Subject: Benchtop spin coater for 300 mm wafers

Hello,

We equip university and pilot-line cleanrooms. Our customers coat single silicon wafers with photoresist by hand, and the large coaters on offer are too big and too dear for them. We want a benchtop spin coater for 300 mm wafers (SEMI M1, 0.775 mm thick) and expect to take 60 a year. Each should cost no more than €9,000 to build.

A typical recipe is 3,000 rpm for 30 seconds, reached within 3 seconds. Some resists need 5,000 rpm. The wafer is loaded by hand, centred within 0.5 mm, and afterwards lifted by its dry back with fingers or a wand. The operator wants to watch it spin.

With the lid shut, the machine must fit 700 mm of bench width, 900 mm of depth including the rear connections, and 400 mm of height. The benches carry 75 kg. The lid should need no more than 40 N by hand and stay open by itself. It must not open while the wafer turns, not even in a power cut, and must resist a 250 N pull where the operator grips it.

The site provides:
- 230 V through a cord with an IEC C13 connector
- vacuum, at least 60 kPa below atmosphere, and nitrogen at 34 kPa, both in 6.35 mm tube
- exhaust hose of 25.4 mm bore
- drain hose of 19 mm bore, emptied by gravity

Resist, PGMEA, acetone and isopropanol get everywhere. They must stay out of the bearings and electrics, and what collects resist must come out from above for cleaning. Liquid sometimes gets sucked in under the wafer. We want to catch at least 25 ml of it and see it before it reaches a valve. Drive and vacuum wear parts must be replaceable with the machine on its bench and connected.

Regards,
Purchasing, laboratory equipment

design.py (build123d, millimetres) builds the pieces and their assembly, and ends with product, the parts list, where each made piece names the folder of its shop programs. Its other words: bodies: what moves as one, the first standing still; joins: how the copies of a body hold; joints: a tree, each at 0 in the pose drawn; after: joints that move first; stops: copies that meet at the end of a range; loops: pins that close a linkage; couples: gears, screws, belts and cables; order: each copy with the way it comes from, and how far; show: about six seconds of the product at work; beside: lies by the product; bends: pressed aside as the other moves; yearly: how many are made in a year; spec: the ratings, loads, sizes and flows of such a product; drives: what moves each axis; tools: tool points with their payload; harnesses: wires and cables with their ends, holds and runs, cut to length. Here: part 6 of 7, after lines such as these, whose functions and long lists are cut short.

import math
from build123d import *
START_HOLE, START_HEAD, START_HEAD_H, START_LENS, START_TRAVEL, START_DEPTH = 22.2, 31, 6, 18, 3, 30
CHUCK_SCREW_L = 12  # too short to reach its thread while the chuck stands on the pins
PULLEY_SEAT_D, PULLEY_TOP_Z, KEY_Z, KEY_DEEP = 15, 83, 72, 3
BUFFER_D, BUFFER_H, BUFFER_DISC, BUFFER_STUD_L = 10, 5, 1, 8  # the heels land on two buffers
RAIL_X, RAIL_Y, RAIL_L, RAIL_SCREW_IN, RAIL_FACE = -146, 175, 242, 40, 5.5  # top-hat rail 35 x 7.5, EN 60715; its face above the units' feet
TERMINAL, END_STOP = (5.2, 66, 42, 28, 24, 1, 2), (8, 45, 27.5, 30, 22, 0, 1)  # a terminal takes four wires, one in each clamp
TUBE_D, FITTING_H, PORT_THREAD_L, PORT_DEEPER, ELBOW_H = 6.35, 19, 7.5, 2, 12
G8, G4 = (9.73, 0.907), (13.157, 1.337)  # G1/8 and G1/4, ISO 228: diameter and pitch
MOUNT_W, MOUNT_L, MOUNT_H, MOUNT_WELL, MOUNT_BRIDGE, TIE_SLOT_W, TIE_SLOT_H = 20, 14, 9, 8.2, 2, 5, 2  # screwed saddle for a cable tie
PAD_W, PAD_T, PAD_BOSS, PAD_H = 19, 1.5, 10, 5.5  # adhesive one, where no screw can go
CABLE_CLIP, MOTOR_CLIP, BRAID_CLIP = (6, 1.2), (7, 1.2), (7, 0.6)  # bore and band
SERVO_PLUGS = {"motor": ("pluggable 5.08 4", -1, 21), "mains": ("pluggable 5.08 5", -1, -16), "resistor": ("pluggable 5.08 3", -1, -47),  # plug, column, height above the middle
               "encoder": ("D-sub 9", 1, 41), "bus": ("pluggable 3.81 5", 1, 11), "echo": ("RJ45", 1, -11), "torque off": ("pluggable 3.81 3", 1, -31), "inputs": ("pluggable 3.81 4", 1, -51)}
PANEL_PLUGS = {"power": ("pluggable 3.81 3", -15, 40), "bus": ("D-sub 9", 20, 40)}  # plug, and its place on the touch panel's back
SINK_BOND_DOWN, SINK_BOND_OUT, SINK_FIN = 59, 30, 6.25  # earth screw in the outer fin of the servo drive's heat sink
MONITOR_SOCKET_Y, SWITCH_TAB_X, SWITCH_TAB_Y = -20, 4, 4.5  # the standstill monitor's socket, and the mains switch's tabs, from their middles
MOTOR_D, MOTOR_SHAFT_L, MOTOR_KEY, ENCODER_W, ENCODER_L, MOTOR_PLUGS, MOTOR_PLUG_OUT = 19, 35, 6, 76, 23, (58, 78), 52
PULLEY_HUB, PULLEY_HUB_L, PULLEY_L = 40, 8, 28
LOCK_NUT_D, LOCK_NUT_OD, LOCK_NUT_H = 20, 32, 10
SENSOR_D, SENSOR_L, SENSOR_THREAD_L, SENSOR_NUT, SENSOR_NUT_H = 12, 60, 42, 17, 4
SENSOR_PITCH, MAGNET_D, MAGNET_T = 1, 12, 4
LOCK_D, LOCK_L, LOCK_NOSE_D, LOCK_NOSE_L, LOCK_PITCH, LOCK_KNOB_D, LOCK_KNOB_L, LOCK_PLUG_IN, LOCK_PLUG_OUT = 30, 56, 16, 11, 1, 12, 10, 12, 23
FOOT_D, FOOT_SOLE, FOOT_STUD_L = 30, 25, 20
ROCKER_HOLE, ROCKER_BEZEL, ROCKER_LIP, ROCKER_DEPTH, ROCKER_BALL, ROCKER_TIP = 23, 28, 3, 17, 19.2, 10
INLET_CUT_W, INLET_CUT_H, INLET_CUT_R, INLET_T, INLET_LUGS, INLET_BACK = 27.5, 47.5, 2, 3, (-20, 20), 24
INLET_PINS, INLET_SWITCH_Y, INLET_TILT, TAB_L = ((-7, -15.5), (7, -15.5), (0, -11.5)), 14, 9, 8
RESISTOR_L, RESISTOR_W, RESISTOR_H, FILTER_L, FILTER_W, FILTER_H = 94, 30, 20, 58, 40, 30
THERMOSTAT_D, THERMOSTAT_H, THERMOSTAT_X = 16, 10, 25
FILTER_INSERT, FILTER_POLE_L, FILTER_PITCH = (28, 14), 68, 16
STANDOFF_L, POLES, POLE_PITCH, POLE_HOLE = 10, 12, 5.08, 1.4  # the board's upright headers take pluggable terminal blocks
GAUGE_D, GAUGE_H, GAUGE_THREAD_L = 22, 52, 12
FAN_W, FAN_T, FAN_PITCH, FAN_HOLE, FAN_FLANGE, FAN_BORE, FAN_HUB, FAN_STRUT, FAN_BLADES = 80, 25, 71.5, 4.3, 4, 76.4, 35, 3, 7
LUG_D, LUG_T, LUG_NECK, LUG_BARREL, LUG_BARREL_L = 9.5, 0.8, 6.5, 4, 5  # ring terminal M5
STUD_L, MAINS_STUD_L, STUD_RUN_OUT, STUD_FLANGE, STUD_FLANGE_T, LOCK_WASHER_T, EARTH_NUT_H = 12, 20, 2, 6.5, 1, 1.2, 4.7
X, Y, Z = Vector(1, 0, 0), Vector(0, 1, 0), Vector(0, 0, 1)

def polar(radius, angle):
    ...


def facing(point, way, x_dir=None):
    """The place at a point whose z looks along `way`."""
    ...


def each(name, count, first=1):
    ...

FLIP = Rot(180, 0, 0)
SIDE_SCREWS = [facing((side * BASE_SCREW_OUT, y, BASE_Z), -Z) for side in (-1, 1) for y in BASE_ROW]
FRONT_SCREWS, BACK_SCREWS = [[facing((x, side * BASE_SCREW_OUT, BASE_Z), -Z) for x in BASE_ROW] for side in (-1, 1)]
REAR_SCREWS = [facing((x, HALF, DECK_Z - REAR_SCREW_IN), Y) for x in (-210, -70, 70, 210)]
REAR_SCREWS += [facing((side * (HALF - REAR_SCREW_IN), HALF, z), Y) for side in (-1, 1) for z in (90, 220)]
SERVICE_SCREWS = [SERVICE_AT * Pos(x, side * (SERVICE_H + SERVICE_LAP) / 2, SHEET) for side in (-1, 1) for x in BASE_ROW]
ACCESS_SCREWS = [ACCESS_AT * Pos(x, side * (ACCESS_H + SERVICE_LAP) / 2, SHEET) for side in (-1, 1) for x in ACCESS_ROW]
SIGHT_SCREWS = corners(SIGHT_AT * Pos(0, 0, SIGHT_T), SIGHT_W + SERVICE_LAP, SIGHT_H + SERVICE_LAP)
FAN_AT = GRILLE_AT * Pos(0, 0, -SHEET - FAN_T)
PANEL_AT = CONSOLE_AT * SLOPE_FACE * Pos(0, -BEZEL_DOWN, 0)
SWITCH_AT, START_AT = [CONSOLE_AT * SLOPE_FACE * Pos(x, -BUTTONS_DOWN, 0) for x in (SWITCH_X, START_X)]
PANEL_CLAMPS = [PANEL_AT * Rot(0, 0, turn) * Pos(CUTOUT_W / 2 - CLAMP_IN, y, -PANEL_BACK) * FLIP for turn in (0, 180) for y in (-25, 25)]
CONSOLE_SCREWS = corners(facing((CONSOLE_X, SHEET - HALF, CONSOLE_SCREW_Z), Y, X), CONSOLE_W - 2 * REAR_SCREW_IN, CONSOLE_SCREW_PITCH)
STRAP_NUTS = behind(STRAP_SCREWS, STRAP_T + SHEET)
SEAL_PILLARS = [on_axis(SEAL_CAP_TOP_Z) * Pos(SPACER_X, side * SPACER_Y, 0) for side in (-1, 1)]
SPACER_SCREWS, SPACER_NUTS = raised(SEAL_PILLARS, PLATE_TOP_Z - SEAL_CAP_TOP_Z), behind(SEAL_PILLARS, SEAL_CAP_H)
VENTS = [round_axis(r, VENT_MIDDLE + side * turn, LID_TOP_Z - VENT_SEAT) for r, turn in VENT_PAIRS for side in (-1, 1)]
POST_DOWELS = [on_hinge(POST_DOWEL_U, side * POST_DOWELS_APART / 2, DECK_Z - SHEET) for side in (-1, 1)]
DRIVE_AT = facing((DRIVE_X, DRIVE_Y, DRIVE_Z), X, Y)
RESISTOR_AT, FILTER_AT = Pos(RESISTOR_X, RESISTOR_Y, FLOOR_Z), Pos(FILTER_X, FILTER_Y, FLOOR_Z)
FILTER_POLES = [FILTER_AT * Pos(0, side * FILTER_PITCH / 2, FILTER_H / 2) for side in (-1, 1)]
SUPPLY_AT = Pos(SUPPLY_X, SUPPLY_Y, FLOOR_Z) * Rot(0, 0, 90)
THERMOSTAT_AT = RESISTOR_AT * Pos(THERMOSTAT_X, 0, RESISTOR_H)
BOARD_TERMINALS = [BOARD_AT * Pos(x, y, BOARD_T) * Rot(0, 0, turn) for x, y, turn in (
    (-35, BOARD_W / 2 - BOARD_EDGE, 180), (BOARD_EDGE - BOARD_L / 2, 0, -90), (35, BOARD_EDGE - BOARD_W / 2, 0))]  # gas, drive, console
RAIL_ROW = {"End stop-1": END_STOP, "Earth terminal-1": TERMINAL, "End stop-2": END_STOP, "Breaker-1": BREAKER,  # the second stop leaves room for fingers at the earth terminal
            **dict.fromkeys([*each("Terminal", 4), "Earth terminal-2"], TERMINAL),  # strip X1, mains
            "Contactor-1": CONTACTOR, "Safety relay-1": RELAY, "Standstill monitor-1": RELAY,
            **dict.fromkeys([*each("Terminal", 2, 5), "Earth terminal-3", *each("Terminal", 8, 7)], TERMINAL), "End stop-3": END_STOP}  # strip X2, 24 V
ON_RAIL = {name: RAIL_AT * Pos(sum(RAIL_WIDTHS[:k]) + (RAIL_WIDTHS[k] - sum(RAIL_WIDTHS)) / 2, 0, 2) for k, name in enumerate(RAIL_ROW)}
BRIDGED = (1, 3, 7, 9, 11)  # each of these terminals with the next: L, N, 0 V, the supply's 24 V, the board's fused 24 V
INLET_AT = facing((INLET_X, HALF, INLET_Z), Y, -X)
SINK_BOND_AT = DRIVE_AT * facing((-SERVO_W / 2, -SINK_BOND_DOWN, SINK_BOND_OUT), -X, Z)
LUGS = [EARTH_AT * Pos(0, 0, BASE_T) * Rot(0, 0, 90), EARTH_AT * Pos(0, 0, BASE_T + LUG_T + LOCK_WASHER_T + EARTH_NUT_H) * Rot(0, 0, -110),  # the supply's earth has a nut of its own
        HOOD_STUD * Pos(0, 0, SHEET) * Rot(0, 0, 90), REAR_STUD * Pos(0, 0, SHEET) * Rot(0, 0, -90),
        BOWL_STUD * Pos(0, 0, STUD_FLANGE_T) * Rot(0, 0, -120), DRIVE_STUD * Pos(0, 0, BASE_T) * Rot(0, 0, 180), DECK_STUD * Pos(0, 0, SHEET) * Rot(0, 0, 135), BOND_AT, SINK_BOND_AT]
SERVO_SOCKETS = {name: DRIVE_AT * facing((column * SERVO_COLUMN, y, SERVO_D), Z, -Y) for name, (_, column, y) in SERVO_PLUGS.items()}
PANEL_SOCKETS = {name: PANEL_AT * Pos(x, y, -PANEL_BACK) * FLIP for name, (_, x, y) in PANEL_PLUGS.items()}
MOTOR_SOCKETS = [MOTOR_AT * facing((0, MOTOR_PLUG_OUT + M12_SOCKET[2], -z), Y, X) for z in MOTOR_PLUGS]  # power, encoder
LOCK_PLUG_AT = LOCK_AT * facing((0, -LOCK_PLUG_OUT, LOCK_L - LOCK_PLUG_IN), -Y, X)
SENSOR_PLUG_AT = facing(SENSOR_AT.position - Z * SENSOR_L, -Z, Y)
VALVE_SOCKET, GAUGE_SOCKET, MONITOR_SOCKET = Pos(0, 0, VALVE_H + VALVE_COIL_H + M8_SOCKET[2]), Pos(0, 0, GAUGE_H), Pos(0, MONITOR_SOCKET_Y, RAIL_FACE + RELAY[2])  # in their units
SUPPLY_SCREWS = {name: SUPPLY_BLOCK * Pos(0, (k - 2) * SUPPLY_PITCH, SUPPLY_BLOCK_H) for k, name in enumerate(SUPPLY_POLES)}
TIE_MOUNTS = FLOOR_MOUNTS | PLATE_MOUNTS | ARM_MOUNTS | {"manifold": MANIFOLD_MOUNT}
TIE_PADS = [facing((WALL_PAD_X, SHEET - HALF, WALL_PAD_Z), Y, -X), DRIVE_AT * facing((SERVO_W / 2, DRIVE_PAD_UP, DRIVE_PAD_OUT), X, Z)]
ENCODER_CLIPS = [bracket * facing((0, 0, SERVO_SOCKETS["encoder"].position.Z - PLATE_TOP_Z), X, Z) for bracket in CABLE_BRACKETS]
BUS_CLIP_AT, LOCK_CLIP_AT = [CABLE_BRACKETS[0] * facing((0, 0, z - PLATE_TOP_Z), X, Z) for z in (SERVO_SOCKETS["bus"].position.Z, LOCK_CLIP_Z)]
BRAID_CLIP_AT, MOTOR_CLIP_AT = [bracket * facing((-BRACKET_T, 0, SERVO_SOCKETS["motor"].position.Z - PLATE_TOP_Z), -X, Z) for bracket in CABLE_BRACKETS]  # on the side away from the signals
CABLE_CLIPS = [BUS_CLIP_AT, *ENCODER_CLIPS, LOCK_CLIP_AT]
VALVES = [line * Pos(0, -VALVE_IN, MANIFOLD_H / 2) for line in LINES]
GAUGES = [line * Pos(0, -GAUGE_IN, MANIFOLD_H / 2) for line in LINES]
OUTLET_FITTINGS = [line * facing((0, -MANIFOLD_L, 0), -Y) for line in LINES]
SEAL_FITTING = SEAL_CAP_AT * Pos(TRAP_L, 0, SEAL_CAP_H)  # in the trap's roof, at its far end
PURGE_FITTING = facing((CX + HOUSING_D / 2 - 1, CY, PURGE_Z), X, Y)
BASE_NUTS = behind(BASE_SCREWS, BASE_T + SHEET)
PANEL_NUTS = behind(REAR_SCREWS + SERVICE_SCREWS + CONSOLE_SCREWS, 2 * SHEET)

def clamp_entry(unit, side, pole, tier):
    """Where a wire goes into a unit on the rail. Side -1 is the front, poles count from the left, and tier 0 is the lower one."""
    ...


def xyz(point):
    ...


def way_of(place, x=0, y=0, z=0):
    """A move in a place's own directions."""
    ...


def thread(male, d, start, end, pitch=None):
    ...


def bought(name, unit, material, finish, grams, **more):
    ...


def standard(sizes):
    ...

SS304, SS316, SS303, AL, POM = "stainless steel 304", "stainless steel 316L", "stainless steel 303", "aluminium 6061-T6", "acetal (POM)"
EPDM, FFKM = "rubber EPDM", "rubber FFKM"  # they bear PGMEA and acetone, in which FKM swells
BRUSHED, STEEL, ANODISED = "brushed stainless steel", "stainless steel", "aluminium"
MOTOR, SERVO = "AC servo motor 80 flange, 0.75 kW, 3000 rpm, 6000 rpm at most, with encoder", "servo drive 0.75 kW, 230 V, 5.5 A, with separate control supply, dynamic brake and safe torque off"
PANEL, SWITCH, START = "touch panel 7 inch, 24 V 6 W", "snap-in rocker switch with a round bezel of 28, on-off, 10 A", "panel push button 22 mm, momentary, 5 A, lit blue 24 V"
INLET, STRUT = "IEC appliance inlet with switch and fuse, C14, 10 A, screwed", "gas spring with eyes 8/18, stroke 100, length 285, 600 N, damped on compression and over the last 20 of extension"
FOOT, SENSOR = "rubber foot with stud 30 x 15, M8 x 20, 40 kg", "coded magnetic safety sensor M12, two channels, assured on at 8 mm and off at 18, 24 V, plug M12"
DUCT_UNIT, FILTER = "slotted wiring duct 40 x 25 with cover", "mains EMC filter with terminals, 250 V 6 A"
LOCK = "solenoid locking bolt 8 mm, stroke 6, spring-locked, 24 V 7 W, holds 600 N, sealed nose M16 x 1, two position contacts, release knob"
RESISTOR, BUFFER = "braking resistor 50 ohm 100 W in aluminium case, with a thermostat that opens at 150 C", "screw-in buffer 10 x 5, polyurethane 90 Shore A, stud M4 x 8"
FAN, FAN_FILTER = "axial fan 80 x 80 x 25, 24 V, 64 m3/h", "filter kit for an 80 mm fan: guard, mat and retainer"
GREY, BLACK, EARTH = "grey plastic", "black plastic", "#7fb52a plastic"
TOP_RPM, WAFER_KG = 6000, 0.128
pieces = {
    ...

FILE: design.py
    **standard({
        "Deck nut": "CLINCH M6", "Spacer nut": "CLINCH M6", "Base nut": "CLINCH M5", "Panel nut": "CLINCH M4", "Foot nut": "ISO4035 M8", "Inlet nut": "ISO4032 M3", "Earth nut": "ISO4032 M5",
        "Trap window nut": "CLINCH M4", "Side cover nut": "CLINCH M4", "Fan nut": "ISO4032 M4", "Panel earth stud": "STUD M5x12", "Trap window screw": "ISO7380 M4x8", "Fan screw": "ISO10642 M4x16",
        "Strap screw": "ISO7380 M5x10", "Strap nut": "CLINCH M5",
        "Base screw": "ISO7380 M5x10", "Panel screw": "ISO7380 M4x8", "Clamp screw": "ISO7380 M4x8", "End stop screw": "ISO4762 M3x35",
        "Post screw": "ISO7380 M8x20", "Bracket screw": "ISO7380 M5x10", "Unit screw": "ISO7380 M4x6", "Bond screw": "ISO7380 M5x10", "Side cover screw": "ISO7380 M4x8", "Standoff screw": "ISO7380 M3x8",
        "Small screw": "ISO7380 M3x6", "Rail screw": "ISO7380 M4x6", "Earth stud": "STUD M5x20", "Manifold screw": "ISO7380 M5x12", "Trap screw": "ISO7380 M4x16",
        "Housing screw": "ISO4762 M6x25", "Spacer screw": "ISO4762 M6x80", "Plate screw": "ISO4762 M6x35", "Frame screw": "ISO7380 M6x20", "Motor screw": "ISO4762 M6x16", "Tension screw": "ISO4762 M6x30",
        "Hinge post screw": "ISO4762 M6x30", "Clevis screw": "ISO4762 M6x20", "Servo screw": "ISO7045 M4x8", "Valve screw": "ISO4762 M3x25",
        "Collar screw": "ISO10642 M4x20", "Air ring screw": "ISO10642 M4x25", "Cap screw": "ISO10642 M4x12", "Rim screw": "ISO10642 M6x25", "Front rim screw": "ISO10642 M8x25", "Window screw": "ISO10642 M4x10",
        "Sensor plate screw": "ISO10642 M8x16", "Small plate screw": "ISO10642 M6x16", "Arm screw": "ISO10642 M8x30", "Grip screw": "ISO10642 M10x45",
        "Block screw": "ISO10642 M6x25", "Inlet screw": "ISO10642 M3x10", "Set screw": "ISO4026 M5x8", "Jack screw": "ISO4762 M4x30", "Pin screw": "ISO4026 M4x6",
        "Tie mount screw": "ISO7380 M4x6", "Clip screw": "ISO7380 M4x6", "Cable bracket screw": "ISO7380 M4x12",
        "Tension washer": "ISO7089 M6", "Rail washer": "ISO7089 M4", "Strut clip": "DIN6799 6",
        "Drive pin": "ISO2338 4x8", "Arm dowel": "ISO2338 4x12", "Hinge pin": "ISO2338 10x22", "Hinge dowel": "ISO2338 5x20", "Bearing inner ring": "BEARING 6004", "Bearing outer ring": "BEARING 6004"}),
    "Nose O-ring": {"bought": "ORING 17x2", "material": FFKM, "finish": "black rubber"}, "Valve O-ring": {"bought": "ORING 4x1.5", "material": EPDM, "finish": "black rubber"},
    **bought("Corner screw", "wafer head socket screw M6 x 10", SS304, STEEL, 5, threads=[thread(True, 6, 0, -10)]),
    **bought("Cover screw", "wafer head socket screw M6 x 10", SS304, STEEL, 5, threads=[thread(True, 6, 0, -10)]),
    **bought("Chuck screw", f"vented socket cap screw M6 x {CHUCK_SCREW_L}, vent 2.5", SS316, STEEL, 5, threads=[thread(True, 6, 0, -CHUCK_SCREW_L)]),
    **bought("Foot", FOOT, "rubber", "black rubber", 9.4), **bought("Foot stud", FOOT, "zinc steel", "zinc steel", 16.3, threads=[thread(True, 8, 0, FOOT_STUD_L)]),
    **bought("Wafer", "silicon wafer 300 x 0.775", "silicon", "#5a5c73 plastic", 1000 * WAFER_KG, prop=True),
    **bought("Wave spring", "wave spring washer for bearing 6004, 41.6 x 35 x 0.5, 75 N", "spring steel", "bright steel", 1.6, flexible=True),
    **bought("Lock nut", "precision lock nut M20 x 1, 32 x 10, radial screws", "alloy steel 42CrMo4", "blackened steel", 36, threads=[thread(False, LOCK_NUT_D, 0, LOCK_NUT_H, 1)]),
    **bought("Vacuum seal", "rotary shaft seal 10 x 22 x 7, PTFE lip, for vacuum", "PTFE and rubber EPDM", "black rubber", 4.6),
    **bought("Key", "parallel key DIN6885 A 5 x 5 x 20, steel C45", "steel C45", "bright steel", 3.7),
    **bought("Motor case", MOTOR, "aluminium and steel", "black paint", 2088), **bought("Motor shaft", MOTOR, "steel C45", "steel", 312),
    **{name: unit for name, bore, grams in (("Spindle pulley", PULLEY_SEAT_D, 176), ("Motor pulley", MOTOR_D, 168)) for unit in bought(
        name, f"timing pulley HTD 5M, 40 teeth, 15 mm belt, bore {bore}, keyway", "aluminium 6061", ANODISED, grams,
        threads=[thread(False, 5, way * bore / 2 + Z * PULLEY_HUB_L / 2, way * PULLEY_HUB / 2 + Z * PULLEY_HUB_L / 2) for way in (X, Y)]).values()},
    **bought("Belt", "timing belt round-tooth 5 mm, 15 wide, endless, 600 long, 120 teeth", "rubber", "black rubber", 30.5, flexible=True),
    **bought("Gas spring tube", STRUT, "mild steel S235", "black paint", 108), **bought("Gas spring rod", STRUT, "steel C35", "chrome", 76),
    **bought("Hinge bush", "flanged plain bush 10 x 12 x 9, flange 18, plastic", "filled pa6 with solid lubricant", "dark grey plastic", 0.7),
    **bought("Lid buffer", BUFFER, "rubber PU", "black rubber", 0.4), **bought("Lid buffer stud", BUFFER, SS304, STEEL, 1.4, threads=[thread(True, 4, 0, -BUFFER_STUD_L)]),
    **bought("Lid lock", LOCK, "stainless steel", STEEL, 210, threads=[thread(True, LOCK_NOSE_D, 0, -LOCK_NOSE_L, LOCK_PITCH)]), **bought("Lock bolt", LOCK, "stainless steel", STEEL, 38),
    **bought("Touch panel", PANEL, "pc-abs v0", "#1e1f22 plastic", 560, threads=[thread(False, 4, PANEL_AT.inverse() * clamp, PANEL_AT.inverse() * clamp * Pos(0, 0, -8)) for clamp in PANEL_CLAMPS]),
    **bought("Screen", PANEL, "glass", "#5b95dc plastic", 42), **bought("Panel clamp", "mounting clamp for a touch panel", "zinc steel", "zinc steel", 11),
    **bought("Drive switch", SWITCH, "pa6", BLACK, 6), **bought("Drive switch rocker", SWITCH, "pc", BLACK, 2.5),
    **bought("Start switch", START, "aluminium", "#2a48b8 paint", 24, threads=[thread(True, 22, 0, -16, 1)]), **bought("Start button", START, "pc", "#8fe0ff plastic", 1.2),
    **bought("Start switch nut", START, "brass", "nickel", 4, threads=[thread(False, 22, 0, 3, 1)]),
    **bought("Lid sensor", SENSOR, "brass, nickel plated", "nickel", 28, threads=[thread(True, SENSOR_D, 0, -SENSOR_THREAD_L, SENSOR_PITCH)]),
    **bought("Sensor magnet", "coded magnet 12 x 4 for a safety sensor, in a sealed case", "ferrite in pps", BLACK, 1.6),

    **bought("Sensor nut", "thin nut M12 x 1", "brass, nickel plated", "nickel", 4.6, threads=[thread(False, SENSOR_D, 0, SENSOR_NUT_H, SENSOR_PITCH)]),
    **bought("Mains inlet", INLET, "pa6", BLACK, 28), **bought("Mains rocker", INLET, "pc", "red plastic", 1.5),
    **bought("Servo heat sink", SERVO, "aluminium", "aluminium", 640, threads=[thread(False, 5, *[DRIVE_AT.inverse() * SINK_BOND_AT * Pos(0, 0, z) for z in (0, -SINK_FIN)])]),
    **bought("Servo drive", SERVO, "pc-abs v0", "dark grey plastic", 960),
    **bought("Brake resistor", RESISTOR, "aluminium", "aluminium", 140), **bought("Resistor thermostat", RESISTOR, "steatite", "white plastic", 6),
    **bought("Mains filter", FILTER, "tinned steel", "zinc steel", 80), **bought("Filter insert", FILTER, "pa66", BLACK, 25), **bought("Filter terminal", FILTER, "brass", "brass", 14),
    **bought("Power supply", "enclosed power supply 24 V 50 W, 2.2 A, 99 x 82 x 30, with mounting ears", "aluminium", "aluminium", 230),
    **bought("Standoff", "hexagon standoff M3 x 10, female-female, 5.5 across flats, brass", "brass", "brass", 1.8, threads=[thread(False, 3, end, STANDOFF_L / 2) for end in (0, STANDOFF_L)]),
    **bought("Rail", f"top-hat rail 35 x 7.5, {RAIL_L} long", "zinc steel", "zinc steel", 85),
    **bought("End stop", "end stop for a 35 mm rail", "pa66", GREY, 8, threads=[thread(False, 3, 5.5, 14)]),
    **bought("Breaker", "circuit breaker 2-pole C6 400 V", "PA6-GF30 V0", "light grey plastic", 136),
    **bought("Contactor", "contactor 3-pole 9 A, coil 24 V DC", "PA6-GF30 V0", "light grey plastic", 130),
    **bought("Safety relay", "safety relay 24 V, two channels, with off-delay", "PA6-GF30 V0", "light grey plastic", 193), **bought("Terminal", "rail terminal 2.5 mm2 24 A, four clamps", "PA6-GF30 V0", GREY, 13),
    **bought("Standstill monitor", "safety relay 24 V for standstill, reads an encoder, two channels", "PA6-GF30 V0", "light grey plastic", 180),
    **bought("Terminal bridge", "plug-in bridge for rail terminals, 2 poles, 24 A", "pa66 and tinned copper", "red plastic", 1),
    **bought("Earth terminal", "rail earth terminal 2.5 mm2, four clamps, with a foot that bonds to the rail", "PA6-GF30 V0", EARTH, 16),
    **bought("Earth lug", "bare ring terminal 2.5 mm2, M5", "copper, tinned", "tin", 0.8), **bought("Earth washer", "spring lock washer M5, DIN 127 B, 5.1 x 9.2 x 1.2", SS304, STEEL, 0.4),
    **bought("Bowl earth stud", "weld stud M5 x 12, ISO 13918 PT, stainless", SS304, STEEL, 1.6, threads=[thread(True, 5, STUD_RUN_OUT, STUD_L)]),
    **bought("Fan frame", FAN, "pbt, glass-filled", BLACK, 43.5), **bought("Fan rotor", FAN, "pbt, glass-filled, on a steel ring magnet", "dark grey plastic", 30),
    **bought("Fan guard", FAN_FILTER, "ABS V0", BLACK, 11), **bought("Filter mat", FAN_FILTER, "foam", GREY, 1), **bought("Filter retainer", FAN_FILTER, "ABS V0", BLACK, 8),
    **bought("Duct", DUCT_UNIT, "PVC", GREY, 23), **bought("Duct cover", DUCT_UNIT, "PVC", GREY, 14),
    **bought("Tie mount", "cable tie mount, saddle 20 x 14, for an M4 screw", "pa66", "white plastic", 2.2), **bought("Tie pad", "cable tie mount 19 x 19, self-adhesive", "pa66", "white plastic", 0.9),
    **bought("Cable clip", "nylon P-clip 6 mm, 10 wide, M4, black", "pa6", BLACK, 0.6, flexible=True), **bought("Large cable clip", "nylon P-clip 7 mm, 10 wide, M4, black", "pa6", BLACK, 0.6, flexible=True),
    **bought("Braid clip", "bare P-clip 7 mm, 10 wide, M4, for a cable's braid", SS304, STEEL, 2, flexible=True),
    **bought("Vacuum valve", "solenoid valve 3/2, normally open, flange mounted, orifice 3, 24 V 4 W, EPDM seals, for vacuum", SS316, BLACK, 120),  # without current the wafer stays held
    **bought("Purge valve", "solenoid valve 3/2, normally closed, flange mounted, orifice 3, 24 V 4 W, EPDM seals, for gas", SS316, BLACK, 120),
    **bought("Vacuum transmitter", "pressure transmitter G1/4, -1 to 0 bar, 4-20 mA, M12", "stainless steel", STEEL, 64, threads=[thread(True, G4[0], 0, -GAUGE_THREAD_L, G4[1])]),
    **bought("Purge transmitter", "pressure transmitter G1/4, 0 to 0.1 bar, 4-20 mA, M12", "stainless steel", STEEL, 64, threads=[thread(True, G4[0], 0, -GAUGE_THREAD_L, G4[1])]),
    **bought("Trap fitting", "push-in pneumatic fitting G1/8, 6.35 mm tube, swivel elbow, 10 bar", SS316, STEEL, 20, threads=[thread(True, G8[0], 0, -6, G8[1])]),
    **bought("Fitting", "push-in pneumatic fitting G1/8, 6.35 mm tube, straight, 10 bar", SS316, STEEL, 14, threads=[thread(True, G8[0], 0, -6, G8[1])]),
    **bought("Exhaust grommet", "rubber grommet, bore 25.4, for a 1.5 panel", EPDM, "black rubber", 3.4), **bought("Drain grommet", "rubber grommet, bore 19, for a 1.5 panel", EPDM, "black rubber", 2.7),
}

nut_hosts = ["Hood-1"] * len(REAR_SCREWS) + ["Rear panel-1"] * len(SERVICE_SCREWS) + ["Console-1"] * len(CONSOLE_SCREWS)
base_nut_hosts = ["Hood-1"] * len(SIDE_SCREWS) + ["Front wall-1"] * len(FRONT_SCREWS) + ["Rear panel-1"] * len(BACK_SCREWS)
joins = [
    # welds are TIG, but for the bowl's stud, which is shot on by capacitor discharge
    ["Front wall-1", "Hood-1", "weld"], ["Console floor-1", "Console-1", "weld"], ["Exhaust stub-1", "Exhaust elbow-1", "weld"], ["Drain stub-1", "Drain elbow-1", "weld"],
    ["Stand tube-1", "Bowl-1", "weld"], ["Exhaust elbow-1", "Bowl-1", "weld"], ["Drain elbow-1", "Bowl-1", "weld"],
    ["Strut upstand-1", "Bowl-1", "weld"], ["Sensor thimble-1", "Bowl-1", "weld"], ["Lock socket-1", "Bowl-1", "weld"],
    ["Bowl-1", "Hood-1", "glue"], ["Strut upstand-1", "Hood-1", "glue"],  # on a bead of sealant
    ["Lid gasket-1", "Bowl-1", "glue"], ["Lock gasket-1", "Bowl-1", "glue"], ["Tie pad-1", "Front wall-1", "glue"], ["Tie pad-2", "Servo drive-1", "glue"],
    ["Splash ring-1", "Bowl-1", "rests"], ["Exhaust cowl-1", "Exhaust elbow-1", "rests"],
    ["Wafer-1", "Chuck-1", "rests"],  # while it spins the vacuum holds it
    ["Deck nut-1", "Hood-1", "press"], *[[nut, host, "press"] for nut, host in zip(each("Panel nut", PANEL_NUTS) + each("Base nut", BASE_NUTS), nut_hosts + base_nut_hosts)],
    *[[name, "Front wall-1", "press"] for name in each("Strap nut", STRAP_NUTS)],
    *[[name, "Side cover-1", "press"] for name in each("Trap window nut", SIGHT_SCREWS)], *[[name, "Hood-1", "press"] for name in each("Side cover nut", ACCESS_SCREWS)],
    *[[stud, host, "press"] for stud, host in zip(each("Panel earth stud", 4), ("Hood-1", "Rear panel-1", "Base plate-1", "Hood-1"))],
    *[[name, "Seal cap-1", "press"] for name in each("Spacer nut", SPACER_NUTS)], *[[name, "Drive plate-1", "press"] for name in each("Seal pillar", SEAL_PILLARS)],
    *[[name, "Column-1", "press"] for name in each("Hinge dowel", POST_DOWELS)], ["Earth stud-1", "Base plate-1", "press"], ["Bowl earth stud-1", "Bowl-1", "weld"],
    *[[name, "Spindle-1", "press"] for name in each("Drive pin", 2) + each("Bearing inner ring", 2)], ["Vacuum seal-1", "Seal cap-1", "press"],
    *[[name, "Lid-1", "snap"] for name in each("Vent bush", VENTS)], ["Port bush-1", "Lid-1", "press"], ["Arm dowel-1", "Lid-1", "press"],
    *[[bridge, name, "press"] for bridge, first in zip(each("Terminal bridge", BRIDGED), BRIDGED) for name in each("Terminal", 2, first)],  # plugged into sprung sockets
    *[[name, "Hinge post-1", "press"] for name in each("Hinge bush", 2)], ["Slot wiper-1", "Strut upstand-1", "glue"],
    ["Strut clip-1", "Top strut pin-1", "snap"], ["Strut clip-2", "Foot strut pin-1", "snap"], ["Drive switch-1", "Console-1", "snap"],
    *[[f"{line} grommet-1", "Rear panel-1", "snap"] for line in ("Exhaust", "Drain")],
    ["Screen-1", "Touch panel-1", "glue"], *[[f"Lid buffer-{k}", f"Lid buffer stud-{k}", "glue"] for k in (1, 2)],  # as sold
]


# ================================================================ the wiring
# Supplies and loads
#   Mains 230 V 4 A: inlet with fuse (T 6.3 A) and switch, filter and breaker (C6) in 1.5 mm2; from there strip X1 and all loads in 1.0 mm2, in a duct of their own.
#   Earth: inlet, captive stud on the base, under a nut of its own; from a second nut to the rail, and from its earth terminals to hood, rear panel, bowl, servo drive and power supply.
#     The drive's heat sink also has a short bond to a stud beside it, and the lid one across its hinge to a stud in the deck; lugs and the lid's screws bear on bare metal.
#   Servo drive 230 V 3.5 A: X1, contactor. It feeds the motor (5.5 A; power and encoder cables) and the brake resistor (1.4 A).
#     Its control supply (230 V 0.1 A) comes from X1, ahead of the contactor: when the drive switch drops that, it still brakes.
#     On a trip or a loss of mains its dynamic brake shorts the windings.
#   24 V 2.2 A from the power supply to strip X2, where its 0 V is earthed; the thinnest wire behind it bears 3.8 A.
#     From X2 to the fan (0.1 A), to the standstill monitor (0.1 A) and through it the lid lock (0.3 A), and to the controller board; from the board, behind its 2 A fuse:
#     J1: vacuum and purge valves, 0.17 A each; two transmitters, 4-20 mA.
#     J2: safety relay 0.1 A with its feedback; the brake resistor's thermostat and the contactor's coil (0.15 A), in series with the drive switch; the drive's RS-485, enable and ready lines.
#     J3: touch panel 0.25 A with RS-485; drive switch; start button (input and lamp).
#   Lid lock: its spring holds the lid, also without mains. The monitor feeds its coil only while the enable line is off and the encoder, passed on by the drive, shows standstill.
#   Lid sensor and the lock's two contacts: in series, both channels to the safety relay, so the drive has torque only with the lid shut and bolted.
#     If they open, the relay's instant contact works the drive's quick stop (0.3 s), and after 0.5 s its delayed contacts open the safe-torque-off input. It resets by itself.
#   Vacuum: rear inlet, valve, transmitter, the trap's roof, spindle, chuck. Purge: rear inlet, restrictor, valve, spindle housing, collar.
# Terminals: X1 has 1-2 L, 3-4 N and earth terminal 2; X2 has 5 and 6 between sensor and lock, earth terminal 3, 7-8 0 V, 9-10 the supply's 24 V, 11-12 fused 24 V, 13 enable, 14 drive switch.
def end(on, by, place, **more):
    """An end of a harness: it comes out along the place's z, and its pins lie along x."""
    return {**({"on": on} if on else {}), "by": by, "at": xyz(place), "out": xyz(way_of(place, z=1)), "row": xyz(way_of(place, x=1)), **more}


def single_ends(on, by, pins, **more):
    """Ferrules, spades or forks side by side, each at its own place."""
    first, points = next(iter(pins.values())), [place.position for place in pins.values()]
    out, middle = way_of(first, z=1), sum(points, Vector()) / len(points)
    middle += out * max((point - middle).dot(out) for point in points)
    return end(on, by, Pos(middle - first.position) * first, pins={name: xyz(place) for name, place in pins.items()}, **more)


def unit_end(unit, side, *marks):
    """Ferrules in those clamps of a unit on the rail."""
    places = {mark: clamp_entry(RAIL_ROW[unit], side, pole, tier) for tier, row in enumerate(MARKS[unit][side]) for pole, mark in enumerate(row.split())}
    return single_ends(unit, "ferrule", {mark: ON_RAIL[unit] * places[mark] for mark in marks})


def strip_end(*clamps, **more):
    """Ferrules in rail terminals. 7a is terminal 7 and E2a earth terminal 2; a and b are the lower and upper clamp in front, c and d the upper and lower one behind."""
    names = [f"Earth terminal-{clamp[1:-1]}" if clamp[0] == "E" else f"Terminal-{clamp[:-1]}" for clamp in clamps]
    entries = {letter: clamp_entry(TERMINAL, side, 0, tier) for letter, side, tier in (("a", FRONT, 0), ("b", FRONT, 1), ("c", BACK, 1), ("d", BACK, 0))}
    row = list(dict.fromkeys(names))
    return single_ends(row[len(row) // 2], "ferrule", {clamp: ON_RAIL[name] * entries[clamp[-1]] for clamp, name in zip(clamps, names)}, **more)


def filter_end(side):
    return single_ends("Filter insert-1", "ferrule", {name: pole * facing((side * FILTER_POLE_L / 2, 0, 0), X * side, Y) for name, pole in zip("LN", FILTER_POLES)})


def supply_end(*poles):
    return single_ends("Power supply-1", "fork M3.5", {pole: SUPPLY_AT * SUPPLY_SCREWS[pole] * facing((0, 0, 0), X, Z) for pole in poles})


def tab_end(on, width, back, tabs, turn=0):
    """Insulated receptacles on the tabs that stand on a unit's back."""
    return single_ends(on, f"spade {width}", {name: back * Pos(x, y, TAB_L) * Rot(0, 0, turn) for name, (x, y) in tabs.items()})


def inlet_end(tabs):
    return tab_end("Mains inlet-1", 4.8, INLET_AT * Pos(0, 0, -INLET_BACK) * Rot(0, 180, 0), tabs, 90)


def servo_end(name):
    plug = SERVO_PLUGS[name][0]
    return end("Servo drive-1", plug, SERVO_SOCKETS[name], **({"keyed": "number of poles, and a coding key"} if plug.startswith("pluggable") else {}))


def board_end(number, **more):
    return {"board": "Controller board-1", "ref": f"J{number}", "out": xyz(Z), "keyed": f"coding key at pole {number}", **more}


def lug_end(lug, on):
    return end(on, "ring M5", LUGS[lug - 1] * facing((LUG_NECK + LUG_BARREL_L, 0, LUG_BARREL / 2 + 0.1), X, Z), drawn=f"Earth lug-{lug}")


def hold(place, **more):
    return {"at": xyz(place), "along": xyz(way_of(place, y=1)), **more}


def tie(mount, bundle, across=0, **more):
    return hold(TIE_MOUNTS[mount] * Pos(across, 0, MOUNT_H + bundle / 2), tie=f"Tie mount-{list(TIE_MOUNTS).index(mount) + 1}", **more)


def pad_tie(pad, bundle, **more):
    return hold(TIE_PADS[pad - 1] * Pos(0, 0, PAD_H + bundle / 2), tie=f"Tie pad-{pad}", **more)


def clipped(place, size=CABLE_CLIP, by=None):
    return hold(place * Pos(0, 0, size[0] / 2 + size[1]), by=by or f"Cable clip-{CABLE_CLIPS.index(place) + 1}")


def breakout(place, offset, along):
    return {"at": xyz(place.position + Vector(offset)), "along": xyz(along)}


def free(*via, **more):
    """A run. A number is the free length to the next end or hold; (name, x, y, z) is a point that the fitter leads it through, so far from that end or hold."""
    return {"via": via, **more}


def dressed(*via, **more):
    return free(*via, dressed=True, **more)


def ducted(duct, *via):
    return {"via": via, "in": f"Duct-{duct}"}


def harness(name, after, ends, runs, holds=None, **members):
    marks = {key: mark.get("at") or xyz(BOARD_TERMINALS[int(mark["ref"][1]) - 1]) for key, mark in (ends | (holds or {})).items()}
    runs = [run | {"via": [xyz(Vector(marks[step[0]]) + Vector(step[1:])) if isinstance(step, tuple) else step for step in run["via"]]} for run in runs]
    return {"name": name, "after": after, "ends": ends, "holds": holds or {}, "runs": runs, **members}


def cable(kind, d, start, finish, *cores, **more):
    return {"kind": kind, "d": d, "from": start, "to": finish, **({"cores": [list(core) for core in cores]} if cores else {}), **more}


def earth_wire(name, after, start, finish, run, wire="2.5 mm2 green-yellow", **holds):
    return harness(name, after, {"a": start, "b": finish}, [run], holds, wires=[["PE", *[f"{key}.{next(iter(mark.get('pins', '1')))}" for key, mark in (("a", start), ("b", finish))], wire]])


FRONT, BACK = -1, 1
LINKS, LOOMS = "Earth nut-2", "Braid clip-1"  # the steps after which the rail's short links, and the looms, are laid
MARKS = {"Breaker-1": {BACK: ["1 3"], FRONT: ["2 4"]}, "Contactor-1": {BACK: ["1 3 5 13 14"], FRONT: ["2 4 6 A1 A2"]},  # from the left, the lower tier first
         "Safety relay-1": {BACK: ["13 37 47 -", "- A1 A2 -"], FRONT: ["14 38 48 Y32", "S11 S12 S21 S22"]},
         "Standstill monitor-1": {BACK: ["13 23 I1 -", "- A1 A2 -"], FRONT: ["- - - -", "14 24 - -"]}}
LIVE, NEUTRAL, PROTECTIVE = [f"1.0 mm2 600 V {colour}" for colour in ("brown", "light blue", "green-yellow")]
INLET_LIVE, INLET_NEUTRAL, INLET_EARTH = [f"1.5 mm2 600 V {colour}" for colour in ("brown", "light blue", "green-yellow")]
FEED, FEED_RETURN, SIGNAL, SIGNAL_RETURN, HOT_SIGNAL = "0.75 mm2 dark blue", "0.75 mm2 blue-white", "0.5 mm2 dark blue", "0.5 mm2 blue-white", "0.5 mm2 silicone dark blue"
FAN_PAIR_AT = TIE_MOUNTS["fan 2"] * facing((0, 35, MOUNT_H + 2), Y, X)
STRIP_AT = TIE_MOUNTS["control rear"] * Pos(-6, 28, MOUNT_H + 3.2)

harnesses = [
    # ---- mains
    *[harness(f"Inlet link {net}", "Inlet nut-2",
              {"inlet": inlet_end({net: pin}), "switch": inlet_end({mark: (side * SWITCH_TAB_X, INLET_SWITCH_Y - SWITCH_TAB_Y)})},
              [dressed("inlet", 37, ("inlet", 0, -22, 0), ("switch", 0, -22, 0), "switch")], wires=[[f"{net}_INLET", f"inlet.{net}", f"switch.{mark}", wire, 4]])
      for net, pin, mark, side, wire in (("L", INLET_PINS[1], "11", 1, INLET_LIVE), ("N", INLET_PINS[0], "21", -1, INLET_NEUTRAL))],
    harness("Filter feed", LINKS,
            {"switch": inlet_end({mark: (side * SWITCH_TAB_X, INLET_SWITCH_Y + SWITCH_TAB_Y) for mark, side in (("12", 1), ("22", -1))}), "filter": filter_end(-1)},
            [dressed("switch", 108, ("switch", 0, -24, 0), ("switch", 26, -24, 0), ("filter", -22, 24, 22), ("filter", -22, 0, 0), "filter", cover="twisted")],
            wires=[["L_SWITCHED", "switch.12", "filter.L", INLET_LIVE, 4], ["N_SWITCHED", "switch.22", "filter.N", INLET_NEUTRAL, 4]]),
    harness("Breaker feed", LINKS, {"filter": filter_end(1), "breaker": unit_end("Breaker-1", BACK, "1", "3")},
            [dressed("filter", 100, ("filter", 24, 0, 0), ("tie", 58, 0, 0), "tie", 83, ("tie", -26, 0, 0), ("breaker", 0, 24, 0), "breaker", cover="twisted")], {"tie": tie("filter", 5)},
            wires=[["L_FILTERED", "filter.L", "breaker.1", INLET_LIVE, 4], ["N_FILTERED", "filter.N", "breaker.3", INLET_NEUTRAL, 4]]),
    harness("Terminal feed", LINKS, {"breaker": unit_end("Breaker-1", FRONT, "2", "4"), "X1": strip_end("1a", "3a")},
            [dressed("breaker", 72, ("breaker", 0, -24, 0), ("X1", 0, -33, 0), "X1")], wires=[["L", "breaker.2", "X1.1a", LIVE, 4], ["N", "breaker.4", "X1.3a", NEUTRAL, 4]]),
    harness("Contactor feed", LINKS, {"X1": strip_end("1c", "3c"), "contactor": unit_end("Contactor-1", BACK, "1", "3")},
            [dressed("X1", 63, ("X1", 0, 28, 0), ("contactor", 0, 22, 0), "contactor")], wires=[["L", "X1.1c", "contactor.1", LIVE, 3.5], ["N", "X1.3c", "contactor.3", NEUTRAL, 3.5]]),
    harness("Mains loom", LOOMS,
            {"X1": strip_end("1b", "2b", "3b", "4b", "E2a", "E2b"), "contactor": unit_end("Contactor-1", FRONT, "2", "4"), "drive": servo_end("mains"), "supply": supply_end("L", "N", "PE")},
            [dressed("X1", 134, ("X1", 0, -28, 0), ("rear", 0, 28, 0), "rear"), dressed("contactor", 108, ("contactor", 0, -24, 0), ("rear", 0, 32, 0), "rear"),
             ducted(1, "rear", 170, "front"), dressed("front", 143, ("front", 0, -28, 0), ("floor 1", -26, 0, 0), "floor 1", cover="braid"),
             dressed("floor 1", 210, ("floor 1", 35, 0, 0), ("drive", 44, 12, -66), ("drive", 44, 0, 0), "drive", cover="braid"),
             dressed("floor 1", 85, "floor 2", 61, ("floor 2", 40, 0, 0), "supply", cover="braid")],
            {"rear": tie("mains rear", 9), "front": tie("mains front", 9), "floor 1": tie("mains 1", 9), "floor 2": tie("mains 2", 6)},
            wires=[["L_DRIVE", "contactor.2", "drive.1", LIVE, 3.5], ["N_DRIVE", "contactor.4", "drive.2", NEUTRAL, 3.5],
                   ["L", "X1.1b", "drive.3", LIVE, 0.1], ["N", "X1.3b", "drive.4", NEUTRAL, 0.1], ["PE", "X1.E2b", "drive.5", PROTECTIVE],
                   ["L", "X1.2b", "supply.L", LIVE, 0.4], ["N", "X1.4b", "supply.N", NEUTRAL, 0.4], ["PE", "X1.E2a", "supply.PE", PROTECTIVE]]),
    # ---- earth; the inlet's wire is long enough to be the last that a loose rear panel pulls on, and the lid's lies in a loop behind the hinge
    earth_wire("Inlet earth", LINKS, inlet_end({"PE": INLET_PINS[2]}), lug_end(1, "Earth stud-1"),
               dressed("a", 121, ("a", 0, -42, 0), ("a", -14, -42, -14), ("b", -18, 22, 8), ("b", 0, 22, 0), "b"), INLET_EARTH),
    earth_wire("Rail earth", LINKS, lug_end(2, "Earth stud-1"), strip_end("E1c"), dressed("a", 48, ("a", -3, -8, 0), ("b", 0, 17, 0), "b")),
    earth_wire("Drive earth", "Bond screw-2", lug_end(6, "Panel earth stud-3"), lug_end(9, "Servo heat sink-1"), dressed("a", 105, ("a", -8, 0, 0), ("b", 8, 0, 0), "b")),
    earth_wire("Hood earth", "Earth nut-3", lug_end(3, "Panel earth stud-1"), strip_end("E1b", after="@cabinet"),
               dressed("a", 191, ("a", 0, 14, 0), ("a", 0, 14, 78), ("b", 0, -35, 44), ("b", 0, -35, 0), "b")),
    earth_wire("Bowl earth", "Earth nut-5", lug_end(5, "Bowl earth stud-1"), strip_end("E1a", after="@bowl"),
               dressed("a", 184, ("a", -4, 7, 0), ("tie", 0, -40, 30), ("tie", 0, -25, 0), "tie", 158, ("tie", 0, 28, 0), ("b", 0, -44, 30), ("b", 0, -44, 0), "b"), tie=tie("bowl", 4, after="@bowl")),
    earth_wire("Rear panel earth", "Earth nut-4", lug_end(4, "Panel earth stud-2"), strip_end("E3d", after="@rear panel"),
               dressed("a", 137, ("a", 0, -12, 0), ("a", 0, -12, 50), ("b", 0, 32, 30), ("b", 0, 32, 0), "b")),
    earth_wire("Lid earth", "Bond screw-1", lug_end(7, "Panel earth stud-4"), lug_end(8, "Hinge block-1"), free("a", 100, "b"), "2.5 mm2 flex green-yellow"),
    harness("0 V bond", LINKS, {"a": strip_end("7a"), "b": strip_end("E3b")}, [dressed("a", 37, ("a", 0, -14, 0), ("b", 0, -24, 0), "b")],
            wires=[["GND>PE", "a.7a", "b.E3b", "0.75 mm2 green-yellow"]]),
    # ---- servo drive; the resistor's plug has its middle pole empty, for the 400 V between the others
    harness("Resistor leads", LINKS,
            {"resistor": end("Brake resistor-1", "lead", RESISTOR_AT * facing((RESISTOR_L / 2, 0, 12), X, Y), pitch=8), "drive": servo_end("resistor")},
            [dressed("resistor", 44, ("resistor", 23, 0, 0), "tie 1", 101, ("tie 2", -45, 0, 0), "tie 2", 102, ("tie 2", 40, 0, 0), ("drive", 30, 0, 0), "drive", cover="twisted")],
            {"tie 1": tie("resistor 1", 5), "tie 2": tie("resistor 2", 5)},
            wires=[["BUS+", "resistor.1", "drive.1", "1.0 mm2 silicone 600 V white", 1.4], ["BRAKE", "resistor.2", "drive.3", "1.0 mm2 silicone 600 V white", 1.4]]),
    # the motor's plug is S-coded, 630 V; the braid lies on its shell and, bared, in the metal clip. Both cables bow out far enough for the motor to slide
    harness("Motor cable", LOOMS, {"drive": servo_end("motor"), "motor": end("Motor case-1", "M12 power 4", MOTOR_SOCKETS[0])},
            [free("drive", 71, "braid", 91, "clip", 175, "motor")], {"braid": clipped(BRAID_CLIP_AT, BRAID_CLIP, "Braid clip-1"), "clip": clipped(MOTOR_CLIP_AT, MOTOR_CLIP, "Large cable clip-1")},
            cables=[cable("4x0.75 screened servo cable 600 V orange", 7, "drive", "motor", ("U", "1", "1", "brown", 5.5), ("V", "2", "2", "black", 5.5), ("W", "3", "3", "grey", 5.5), ("PE", "4", "4", "green-yellow", 0))]),
    harness("Encoder cable", LOOMS, {"drive": servo_end("encoder"), "motor": end("Motor case-1", "M12 8", MOTOR_SOCKETS[1])},
            [free("drive", 47, "clip 1", 91, "clip 2", 165, "motor")], {"clip 1": clipped(ENCODER_CLIPS[0]), "clip 2": clipped(ENCODER_CLIPS[1])},
            cables=[cable("3x2x0.14 screened twisted pair cable green", 6, "drive", "motor", ("ENC_5V", "4", "8", "brown", 0.2), ("ENC_0V", "8", "5", "white", 0.2), ("CLOCK+", "2", "7", "green", 0.02),
                          ("CLOCK-", "3", "6", "yellow", 0.02), ("DATA+", "6", "3", "grey", 0.02), ("DATA-", "7", "4", "pink", 0.02))]),
    # ---- 24 V and signals
    harness("Control loom", LOOMS,
            {"X2": strip_end("7b", "8a", "8b", "9a", "10a", "11a", "12a", "13a", "13b", "14a", "14b"), "relay": unit_end("Safety relay-1", FRONT, "14", "38", "48", "Y32"),
             "contactor": unit_end("Contactor-1", FRONT, "A1", "A2"), "J2": board_end(2), "supply": supply_end("+V", "-V"),
             "bus": servo_end("bus"), "sto": servo_end("torque off"), "inputs": servo_end("inputs"),
             "thermostat": tab_end("Resistor thermostat-1", 6.3, THERMOSTAT_AT * Pos(0, 0, THERMOSTAT_H), {"1": (0, -4), "2": (0, 4)})},
            [dressed("X2", 116, ("X2", 0, -40, 0), ("rail", 0, 0, -25), "rail"), dressed("relay", 52, ("relay", 0, -24, 0), ("rail", 0, 0, -10), "rail"),
             dressed("contactor", 106, ("contactor", 0, -30, 0), ("rail", 0, 0, -34), "rail"), dressed("rail", 42, ("rear", 0, 28, 0), "rear"), ducted(2, "rear", 170, "front"),
             dressed("front", 159, ("front", 0, -22, 0), ("front", 0, -26, -22), ("front", -20, -52, -24), ("thermostat", 0, 0, 39), "thermostat", cover="sleeve"),
             dressed("front", 134, ("front", 0, -22, 0), ("signals", -52, 45, 0), ("signals", 0, 18, 0), "signals", cover="braid"),
             dressed("signals", 48, ("sto", 34, 0, 0), "sto"), dressed("signals", 48, ("inputs", 34, 0, 0), "inputs"),
             dressed("front", 117, ("front", 0, -14, 0), ("arm 1", -87, 0, 0), "arm 1", 90, "arm 2", 135, ("arm 2", 16, 0, 0), ("arm 2", 22, -12, -4), ("J2", 0, 0, 55), "J2", cover="braid"),
             dressed("arm 1", 156, ("arm 1", 45, 0, 0), ("supply", 0, 36, 0), "supply"), dressed("J2", 151, ("J2", 0, 0, 42), ("clip", 28, 0, 0), "clip"), free("clip", 71, "bus")],
            {"rail": breakout(TIE_MOUNTS["control rear"], (6, 28, -4), Z), "rear": tie("control rear", 10, 6), "front": tie("control front", 10, 6), "signals": breakout(SERVO_SOCKETS["inputs"], (34, 24, 10), Y),
             "arm 1": tie("arm 1", 8, 5), "arm 2": tie("arm 2", 7, 5), "clip": clipped(BUS_CLIP_AT)},
            wires=[["SUPPLY", "supply.+V", "X2.9a", FEED, 2.2], ["GND", "supply.-V", "X2.8a", FEED_RETURN, 2.2], ["SUPPLY", "X2.10a", "J2.1", FEED, 1.5], ["GND", "X2.8b", "J2.2", FEED_RETURN, 1.5],
                   ["+24V", "J2.3", "X2.11a", SIGNAL, 0.2], ["SAFE_IN", "relay.Y32", "J2.5", SIGNAL, 0.01],
                   ["SWITCHED", "J2.6", "X2.14a", SIGNAL, 0.15], ["SWITCHED", "X2.14b", "thermostat.1", HOT_SIGNAL, 0.15], ["COIL", "thermostat.2", "contactor.A1", HOT_SIGNAL, 0.15],
                   ["CONTACTOR_OUT", "contactor.A2", "J2.7", SIGNAL, 0.15],
                   ["ENABLE_OUT", "J2.8", "X2.13a", SIGNAL, 0.02], ["+24V", "X2.12a", "inputs.1", SIGNAL, 0.02], ["ENABLE_OUT", "X2.13b", "inputs.2", SIGNAL, 0.01], ["QUICK_STOP", "relay.14", "inputs.3", SIGNAL, 0.01],
                   ["STO_1", "relay.38", "sto.1", SIGNAL, 0.03], ["GND", "X2.7b", "sto.2", SIGNAL_RETURN, 0.06], ["STO_2", "relay.48", "sto.3", SIGNAL, 0.03]],
            cables=[cable("2x2x0.25 screened twisted pair cable", 6, "J2", "bus", ("DRIVE_A", "10", "1", "white", 0.05), ("DRIVE_B", "11", "2", "brown", 0.05), ("READY_IN", "9", "4", "green", 0.01),
                          ("GND", "4", "5", "yellow", 0.02), ("GND", "12", "3", "screen", 0))]),

    harness("Rail links", LINKS,
            {"X2": strip_end("7c", "7d", "8c", "9c", "10c", "11c", "11d", "12c", "12d", "13c"), "relay": unit_end("Safety relay-1", BACK, "A1", "A2", "13", "37", "47"),
             "monitor": unit_end("Standstill monitor-1", BACK, "A1", "A2", "13", "23", "I1")},
            [dressed("X2", 124, ("X2", 0, 42, 0), ("fork", 30, 0, 0), "fork", cover="ties"), dressed("fork", 41, ("monitor", 0, 25, 0), "monitor"), dressed("fork", 63, ("relay", 0, 25, 0), "relay")],
            {"fork": breakout(ON_RAIL["Standstill monitor-1"], (16, 75, 88), X)},
            wires=[*[["+24V", f"X2.{clamp}", f"relay.{mark}", SIGNAL, amps] for clamp, mark, amps in (("11c", "A1", 0.1), ("11d", "13", 0.01), ("12c", "37", 0.03), ("12d", "47", 0.03))],
                   ["GND", "X2.7c", "relay.A2", SIGNAL_RETURN, 0.1], ["SUPPLY", "X2.9c", "monitor.A1", SIGNAL, 0.1], ["GND", "X2.7d", "monitor.A2", SIGNAL_RETURN, 0.1],
                   ["SUPPLY", "X2.10c", "monitor.13", SIGNAL, 0.3], ["GND", "X2.8c", "monitor.23", SIGNAL_RETURN, 0.3], ["ENABLE_OUT", "X2.13c", "monitor.I1", SIGNAL, 0.01]]),
    harness("Fan feed", LINKS, {"X2": strip_end("8d", "9d"), "socket": end(None, "Micro-Fit 2x1", FAN_PAIR_AT * FLIP, mates="Fan leads.plug")},
            [dressed("X2", 117, ("X2", 0, 14, 0), ("tie 1", -68, -22, 0), ("tie 1", -68, 0, 0), "tie 1", 140, "tie 2", 27, "socket", cover="sleeve")], {"tie 1": tie("fan 1", 4), "tie 2": tie("fan 2", 4)},
            wires=[["SUPPLY", "X2.9d", "socket.1", SIGNAL, 0.1], ["GND", "X2.8d", "socket.2", SIGNAL_RETURN, 0.1]]),
    harness("Fan leads", "Fan nut-4",
            {"fan": end("Fan frame-1", "lead", FAN_AT * facing((0, -FAN_W / 2, FAN_STRUT / 2), -Y, X), pitch=1.6), "plug": end(None, "Micro-Fit 2x1", FAN_PAIR_AT, mates="Fan feed.socket", after="@rear panel")},
            [dressed("fan", 116, ("fan", 0, 0, -14), ("fan", 20, -6, -18), ("plug", 70, 0, 0), "plug", cover="twisted")], wires=[["SUPPLY", "plug.1", "fan.1", "AWG24 red", 0.1], ["GND", "plug.2", "fan.2", "AWG24 black", 0.1]]),
    harness("Interlock", LOOMS,
            {"sensor": end("Lid sensor-1", "M12 4", SENSOR_PLUG_AT, exit=xyz(X)), "lock": end("Lid lock-1", "M12 8", LOCK_PLUG_AT, exit=xyz(-X)), "strip": hold(STRIP_AT, by="strip"),
             "relay": unit_end("Safety relay-1", FRONT, "S11", "S12", "S21", "S22"), "monitor": unit_end("Standstill monitor-1", FRONT, "14", "24"), "X2": strip_end("5a", "5b", "6a", "6b"),
             "echo out": servo_end("echo"), "echo in": end("Standstill monitor-1", "RJ45", ON_RAIL["Standstill monitor-1"] * MONITOR_SOCKET)},
            [free("sensor", 130, ("pad", 5, -45, 45), "pad", 100, "front"), free("lock", 145, ("clip", -40, -30, 10), "clip", 150, ("clip", 45, 40, -28), "arm", 140, ("front", 22, -38, 8), "front"),
             free("echo out", 175, ("echo out", 47, 25, 0), ("front", 22, -48, -4), "front"), ducted(2, "front", 170, "rear"), free("rear", 150, ("echo in", 0, -24, 45), "echo in"), dressed("rear", 28, "strip"),
             dressed("strip", 39, ("strip", 0, 7, 0), ("relay", 0, -20, 0), "relay"), dressed("strip", 32, "monitor"), dressed("strip", 118, ("strip", 0, 13, 0), ("X2", 0, -28, 45), ("X2", 0, -28, 0), "X2")],
            {"pad": pad_tie(2, 5), "clip": clipped(LOCK_CLIP_AT), "arm": tie("arm 1", 6, -6), "front": tie("control front", 12, -6), "rear": tie("control rear", 12, -6)},
            cables=[cable("4x0.25 cable", 4.8, "sensor", "strip", ("S11", "1", "1", "brown", 0.02), ("LID_1", "2", "2", "white", 0.02), ("S21", "3", "3", "blue", 0.02), ("LID_2", "4", "4", "black", 0.02)),
                    cable("6x0.25 cable", 6, "lock", "strip", ("LOCK-", "1", "5", "white", 0.3), ("LOCK+", "2", "6", "brown", 0.3), ("LID_1", "3", "7", "green", 0.02), ("S12", "4", "8", "yellow", 0.02),
                          ("LID_2", "5", "9", "grey", 0.02), ("S22", "6", "10", "pink", 0.02)),
                    cable("Cat6 screened patch cable", 5, "echo out", "echo in", amps=0.05)],
            wires=[[net, f"strip.{k}", clamp, f"0.25 mm2 {colour}", amps] for k, (net, clamp, colour, amps) in enumerate((
                ("S11", "relay.S11", "brown", 0.02), ("LID_1", "X2.5a", "white", 0.02), ("S21", "relay.S21", "blue", 0.02), ("LID_2", "X2.6a", "black", 0.02), ("LOCK-", "monitor.24", "white", 0.3),
                ("LOCK+", "monitor.14", "brown", 0.3), ("LID_1", "X2.5b", "green", 0.02), ("S12", "relay.S12", "yellow", 0.02), ("LID_2", "X2.6b", "grey", 0.02), ("S22", "relay.S22", "pink", 0.02)), 1)]),
    harness("Gas loom", LOOMS,
            {"J1": board_end(1),
             **{f"{line} valve": end(f"{line.title()} valve-1", "M8 4", place * VALVE_SOCKET * Rot(0, 0, turn), exit=xyz((*polar(1, turn - 90), 0)), after="@rear panel", keyed=f"marker sleeve: {line}")
                for line, place, turn in zip(("vacuum", "purge"), VALVES, (-30, 30))},
             **{f"{line} gauge": end(f"{line.title()} transmitter-1", "M12 4", place * GAUGE_SOCKET, exit=xyz(-Y), after="@rear panel", keyed=f"marker sleeve: {line}") for line, place in zip(("vacuum", "purge"), GAUGES)}},
            [free("J1", 115, "front"), ducted(3, "front", 170, "rear"), free("rear", 170, ("manifold", 0, -32, -36), "manifold", cover="spiral"),
             *[free("manifold", length, f"{line} {unit}") for line in ("vacuum", "purge") for unit, length in (("gauge", 120), ("valve", 145))]],
            {"front": tie("gas front", 11), "rear": tie("gas rear", 11), "manifold": tie("manifold", 12, after="@rear panel")},
            cables=[*[cable("2x0.25 cable", 4.2, "J1", f"{line} valve", ("+24V", f"{pin}", "4", "black", 0.17), (f"{line.upper()}_OUT", f"{pin + 1}", "3", "blue", 0.17)) for line, pin in (("purge", 1), ("vacuum", 4))],
                    *[cable("2x0.25 screened cable", 4.7, "J1", f"{line} gauge", ("+24V", f"{pin}", "1", "brown", 0.02), (f"{line.upper()}_BAR_LOOP", f"{pin + 1}", "3", "blue", 0.02), ("GND", f"{pin + 2}", "shell", "screen", 0))
                      for line, pin in (("purge", 7), ("vacuum", 10))]]),
    harness("Console loom", "Start switch nut-1",
            {"J3": board_end(3, after="@cabinet"), **{name: end("Touch panel-1", plug, PANEL_SOCKETS[name]) for name, (plug, *_) in PANEL_PLUGS.items()},
             "switch": tab_end("Drive switch-1", 6.3, SWITCH_AT * Pos(0, 0, -ROCKER_DEPTH) * FLIP, {"1": (0, -3.5), "2": (0, 3.5)}),
             "start": tab_end("Start switch-1", 2.8, START_AT * Pos(0, 0, -START_DEPTH) * FLIP, {mark: polar(5.5, 90 * k) for k, mark in enumerate(("13", "X1", "14", "X2"))})},
            [dressed("J3", 40, "fork"), free("fork", 130, "power", cover="twisted"), free("fork", 90, "bus"), dressed("fork", 128, ("fork", 0, 0, 14), ("tie", 0, 0, -24), "tie", cover="spiral"),
             dressed("tie", 73, ("tie", 0, 0, 20), ("start", 0, 21, -18), "start"), dressed("tie", 119, ("tie", 0, 0, 20), ("switch", 0, 29, -25), "switch")],
            {"fork": breakout(BOARD_TERMINALS[2], (0, 0, 60), Z), "tie": pad_tie(1, 6, after="@console")},
            wires=[["+24V", "J3.1", "power.1", SIGNAL, 0.25], ["GND", "J3.2", "power.2", SIGNAL_RETURN, 0.25], ["+24V", "J3.6", "switch.1", SIGNAL, 0.15], ["SWITCHED", "J3.7", "switch.2", SIGNAL, 0.15],
                   ["+24V", "J3.9", "start.13", SIGNAL, 0.01], ["START_IN", "J3.11", "start.14", SIGNAL, 0.01], ["+24V", "J3.10", "start.X1", SIGNAL, 0.02], ["LAMP_OUT", "J3.12", "start.X2", SIGNAL, 0.02]],
            cables=[cable("2x0.22 screened twisted pair cable", 4.6, "J3", "bus", ("PANEL_A", "3", "2", "white", 0.05), ("PANEL_B", "4", "1", "brown", 0.05), ("GND", "5", "5", "screen", 0))]),
    # ---- vacuum and purge
    harness("Vacuum hose", "Spacer screw-2",
            {"manifold": end("Fitting-3", "fitting", OUTLET_FITTINGS[0] * Pos(0, 0, FITTING_H)), "trap": end("Trap fitting-1", "fitting", SEAL_FITTING * facing((FITTING_H, 0, ELBOW_H), X))},
            [free("manifold", 150, ("manifold", 22, -85, 2), "tie 1", 112, "tie 2", 150, ("tie 2", 32, -12, -4), ("trap", 40, 30, 18), "trap")],
            {"tie 1": tie("hose 1", TUBE_D), "tie 2": tie("hose 2", TUBE_D)}, cables=[cable("PE hose 1/4 white", TUBE_D, "manifold", "trap")]),
    harness("Purge hose", "Spacer screw-2",
            {"manifold": end("Fitting-4", "fitting", OUTLET_FITTINGS[1] * Pos(0, 0, FITTING_H)), "housing": end("Fitting-5", "fitting", PURGE_FITTING * Pos(0, 0, FITTING_H))},
            [free("manifold", 285, ("housing", 85, 70, 0), "housing")], cables=[cable("PE hose 1/4 white", TUBE_D, "manifold", "housing")]),
]

out_of_slope = way_of(PANEL_AT, z=1)
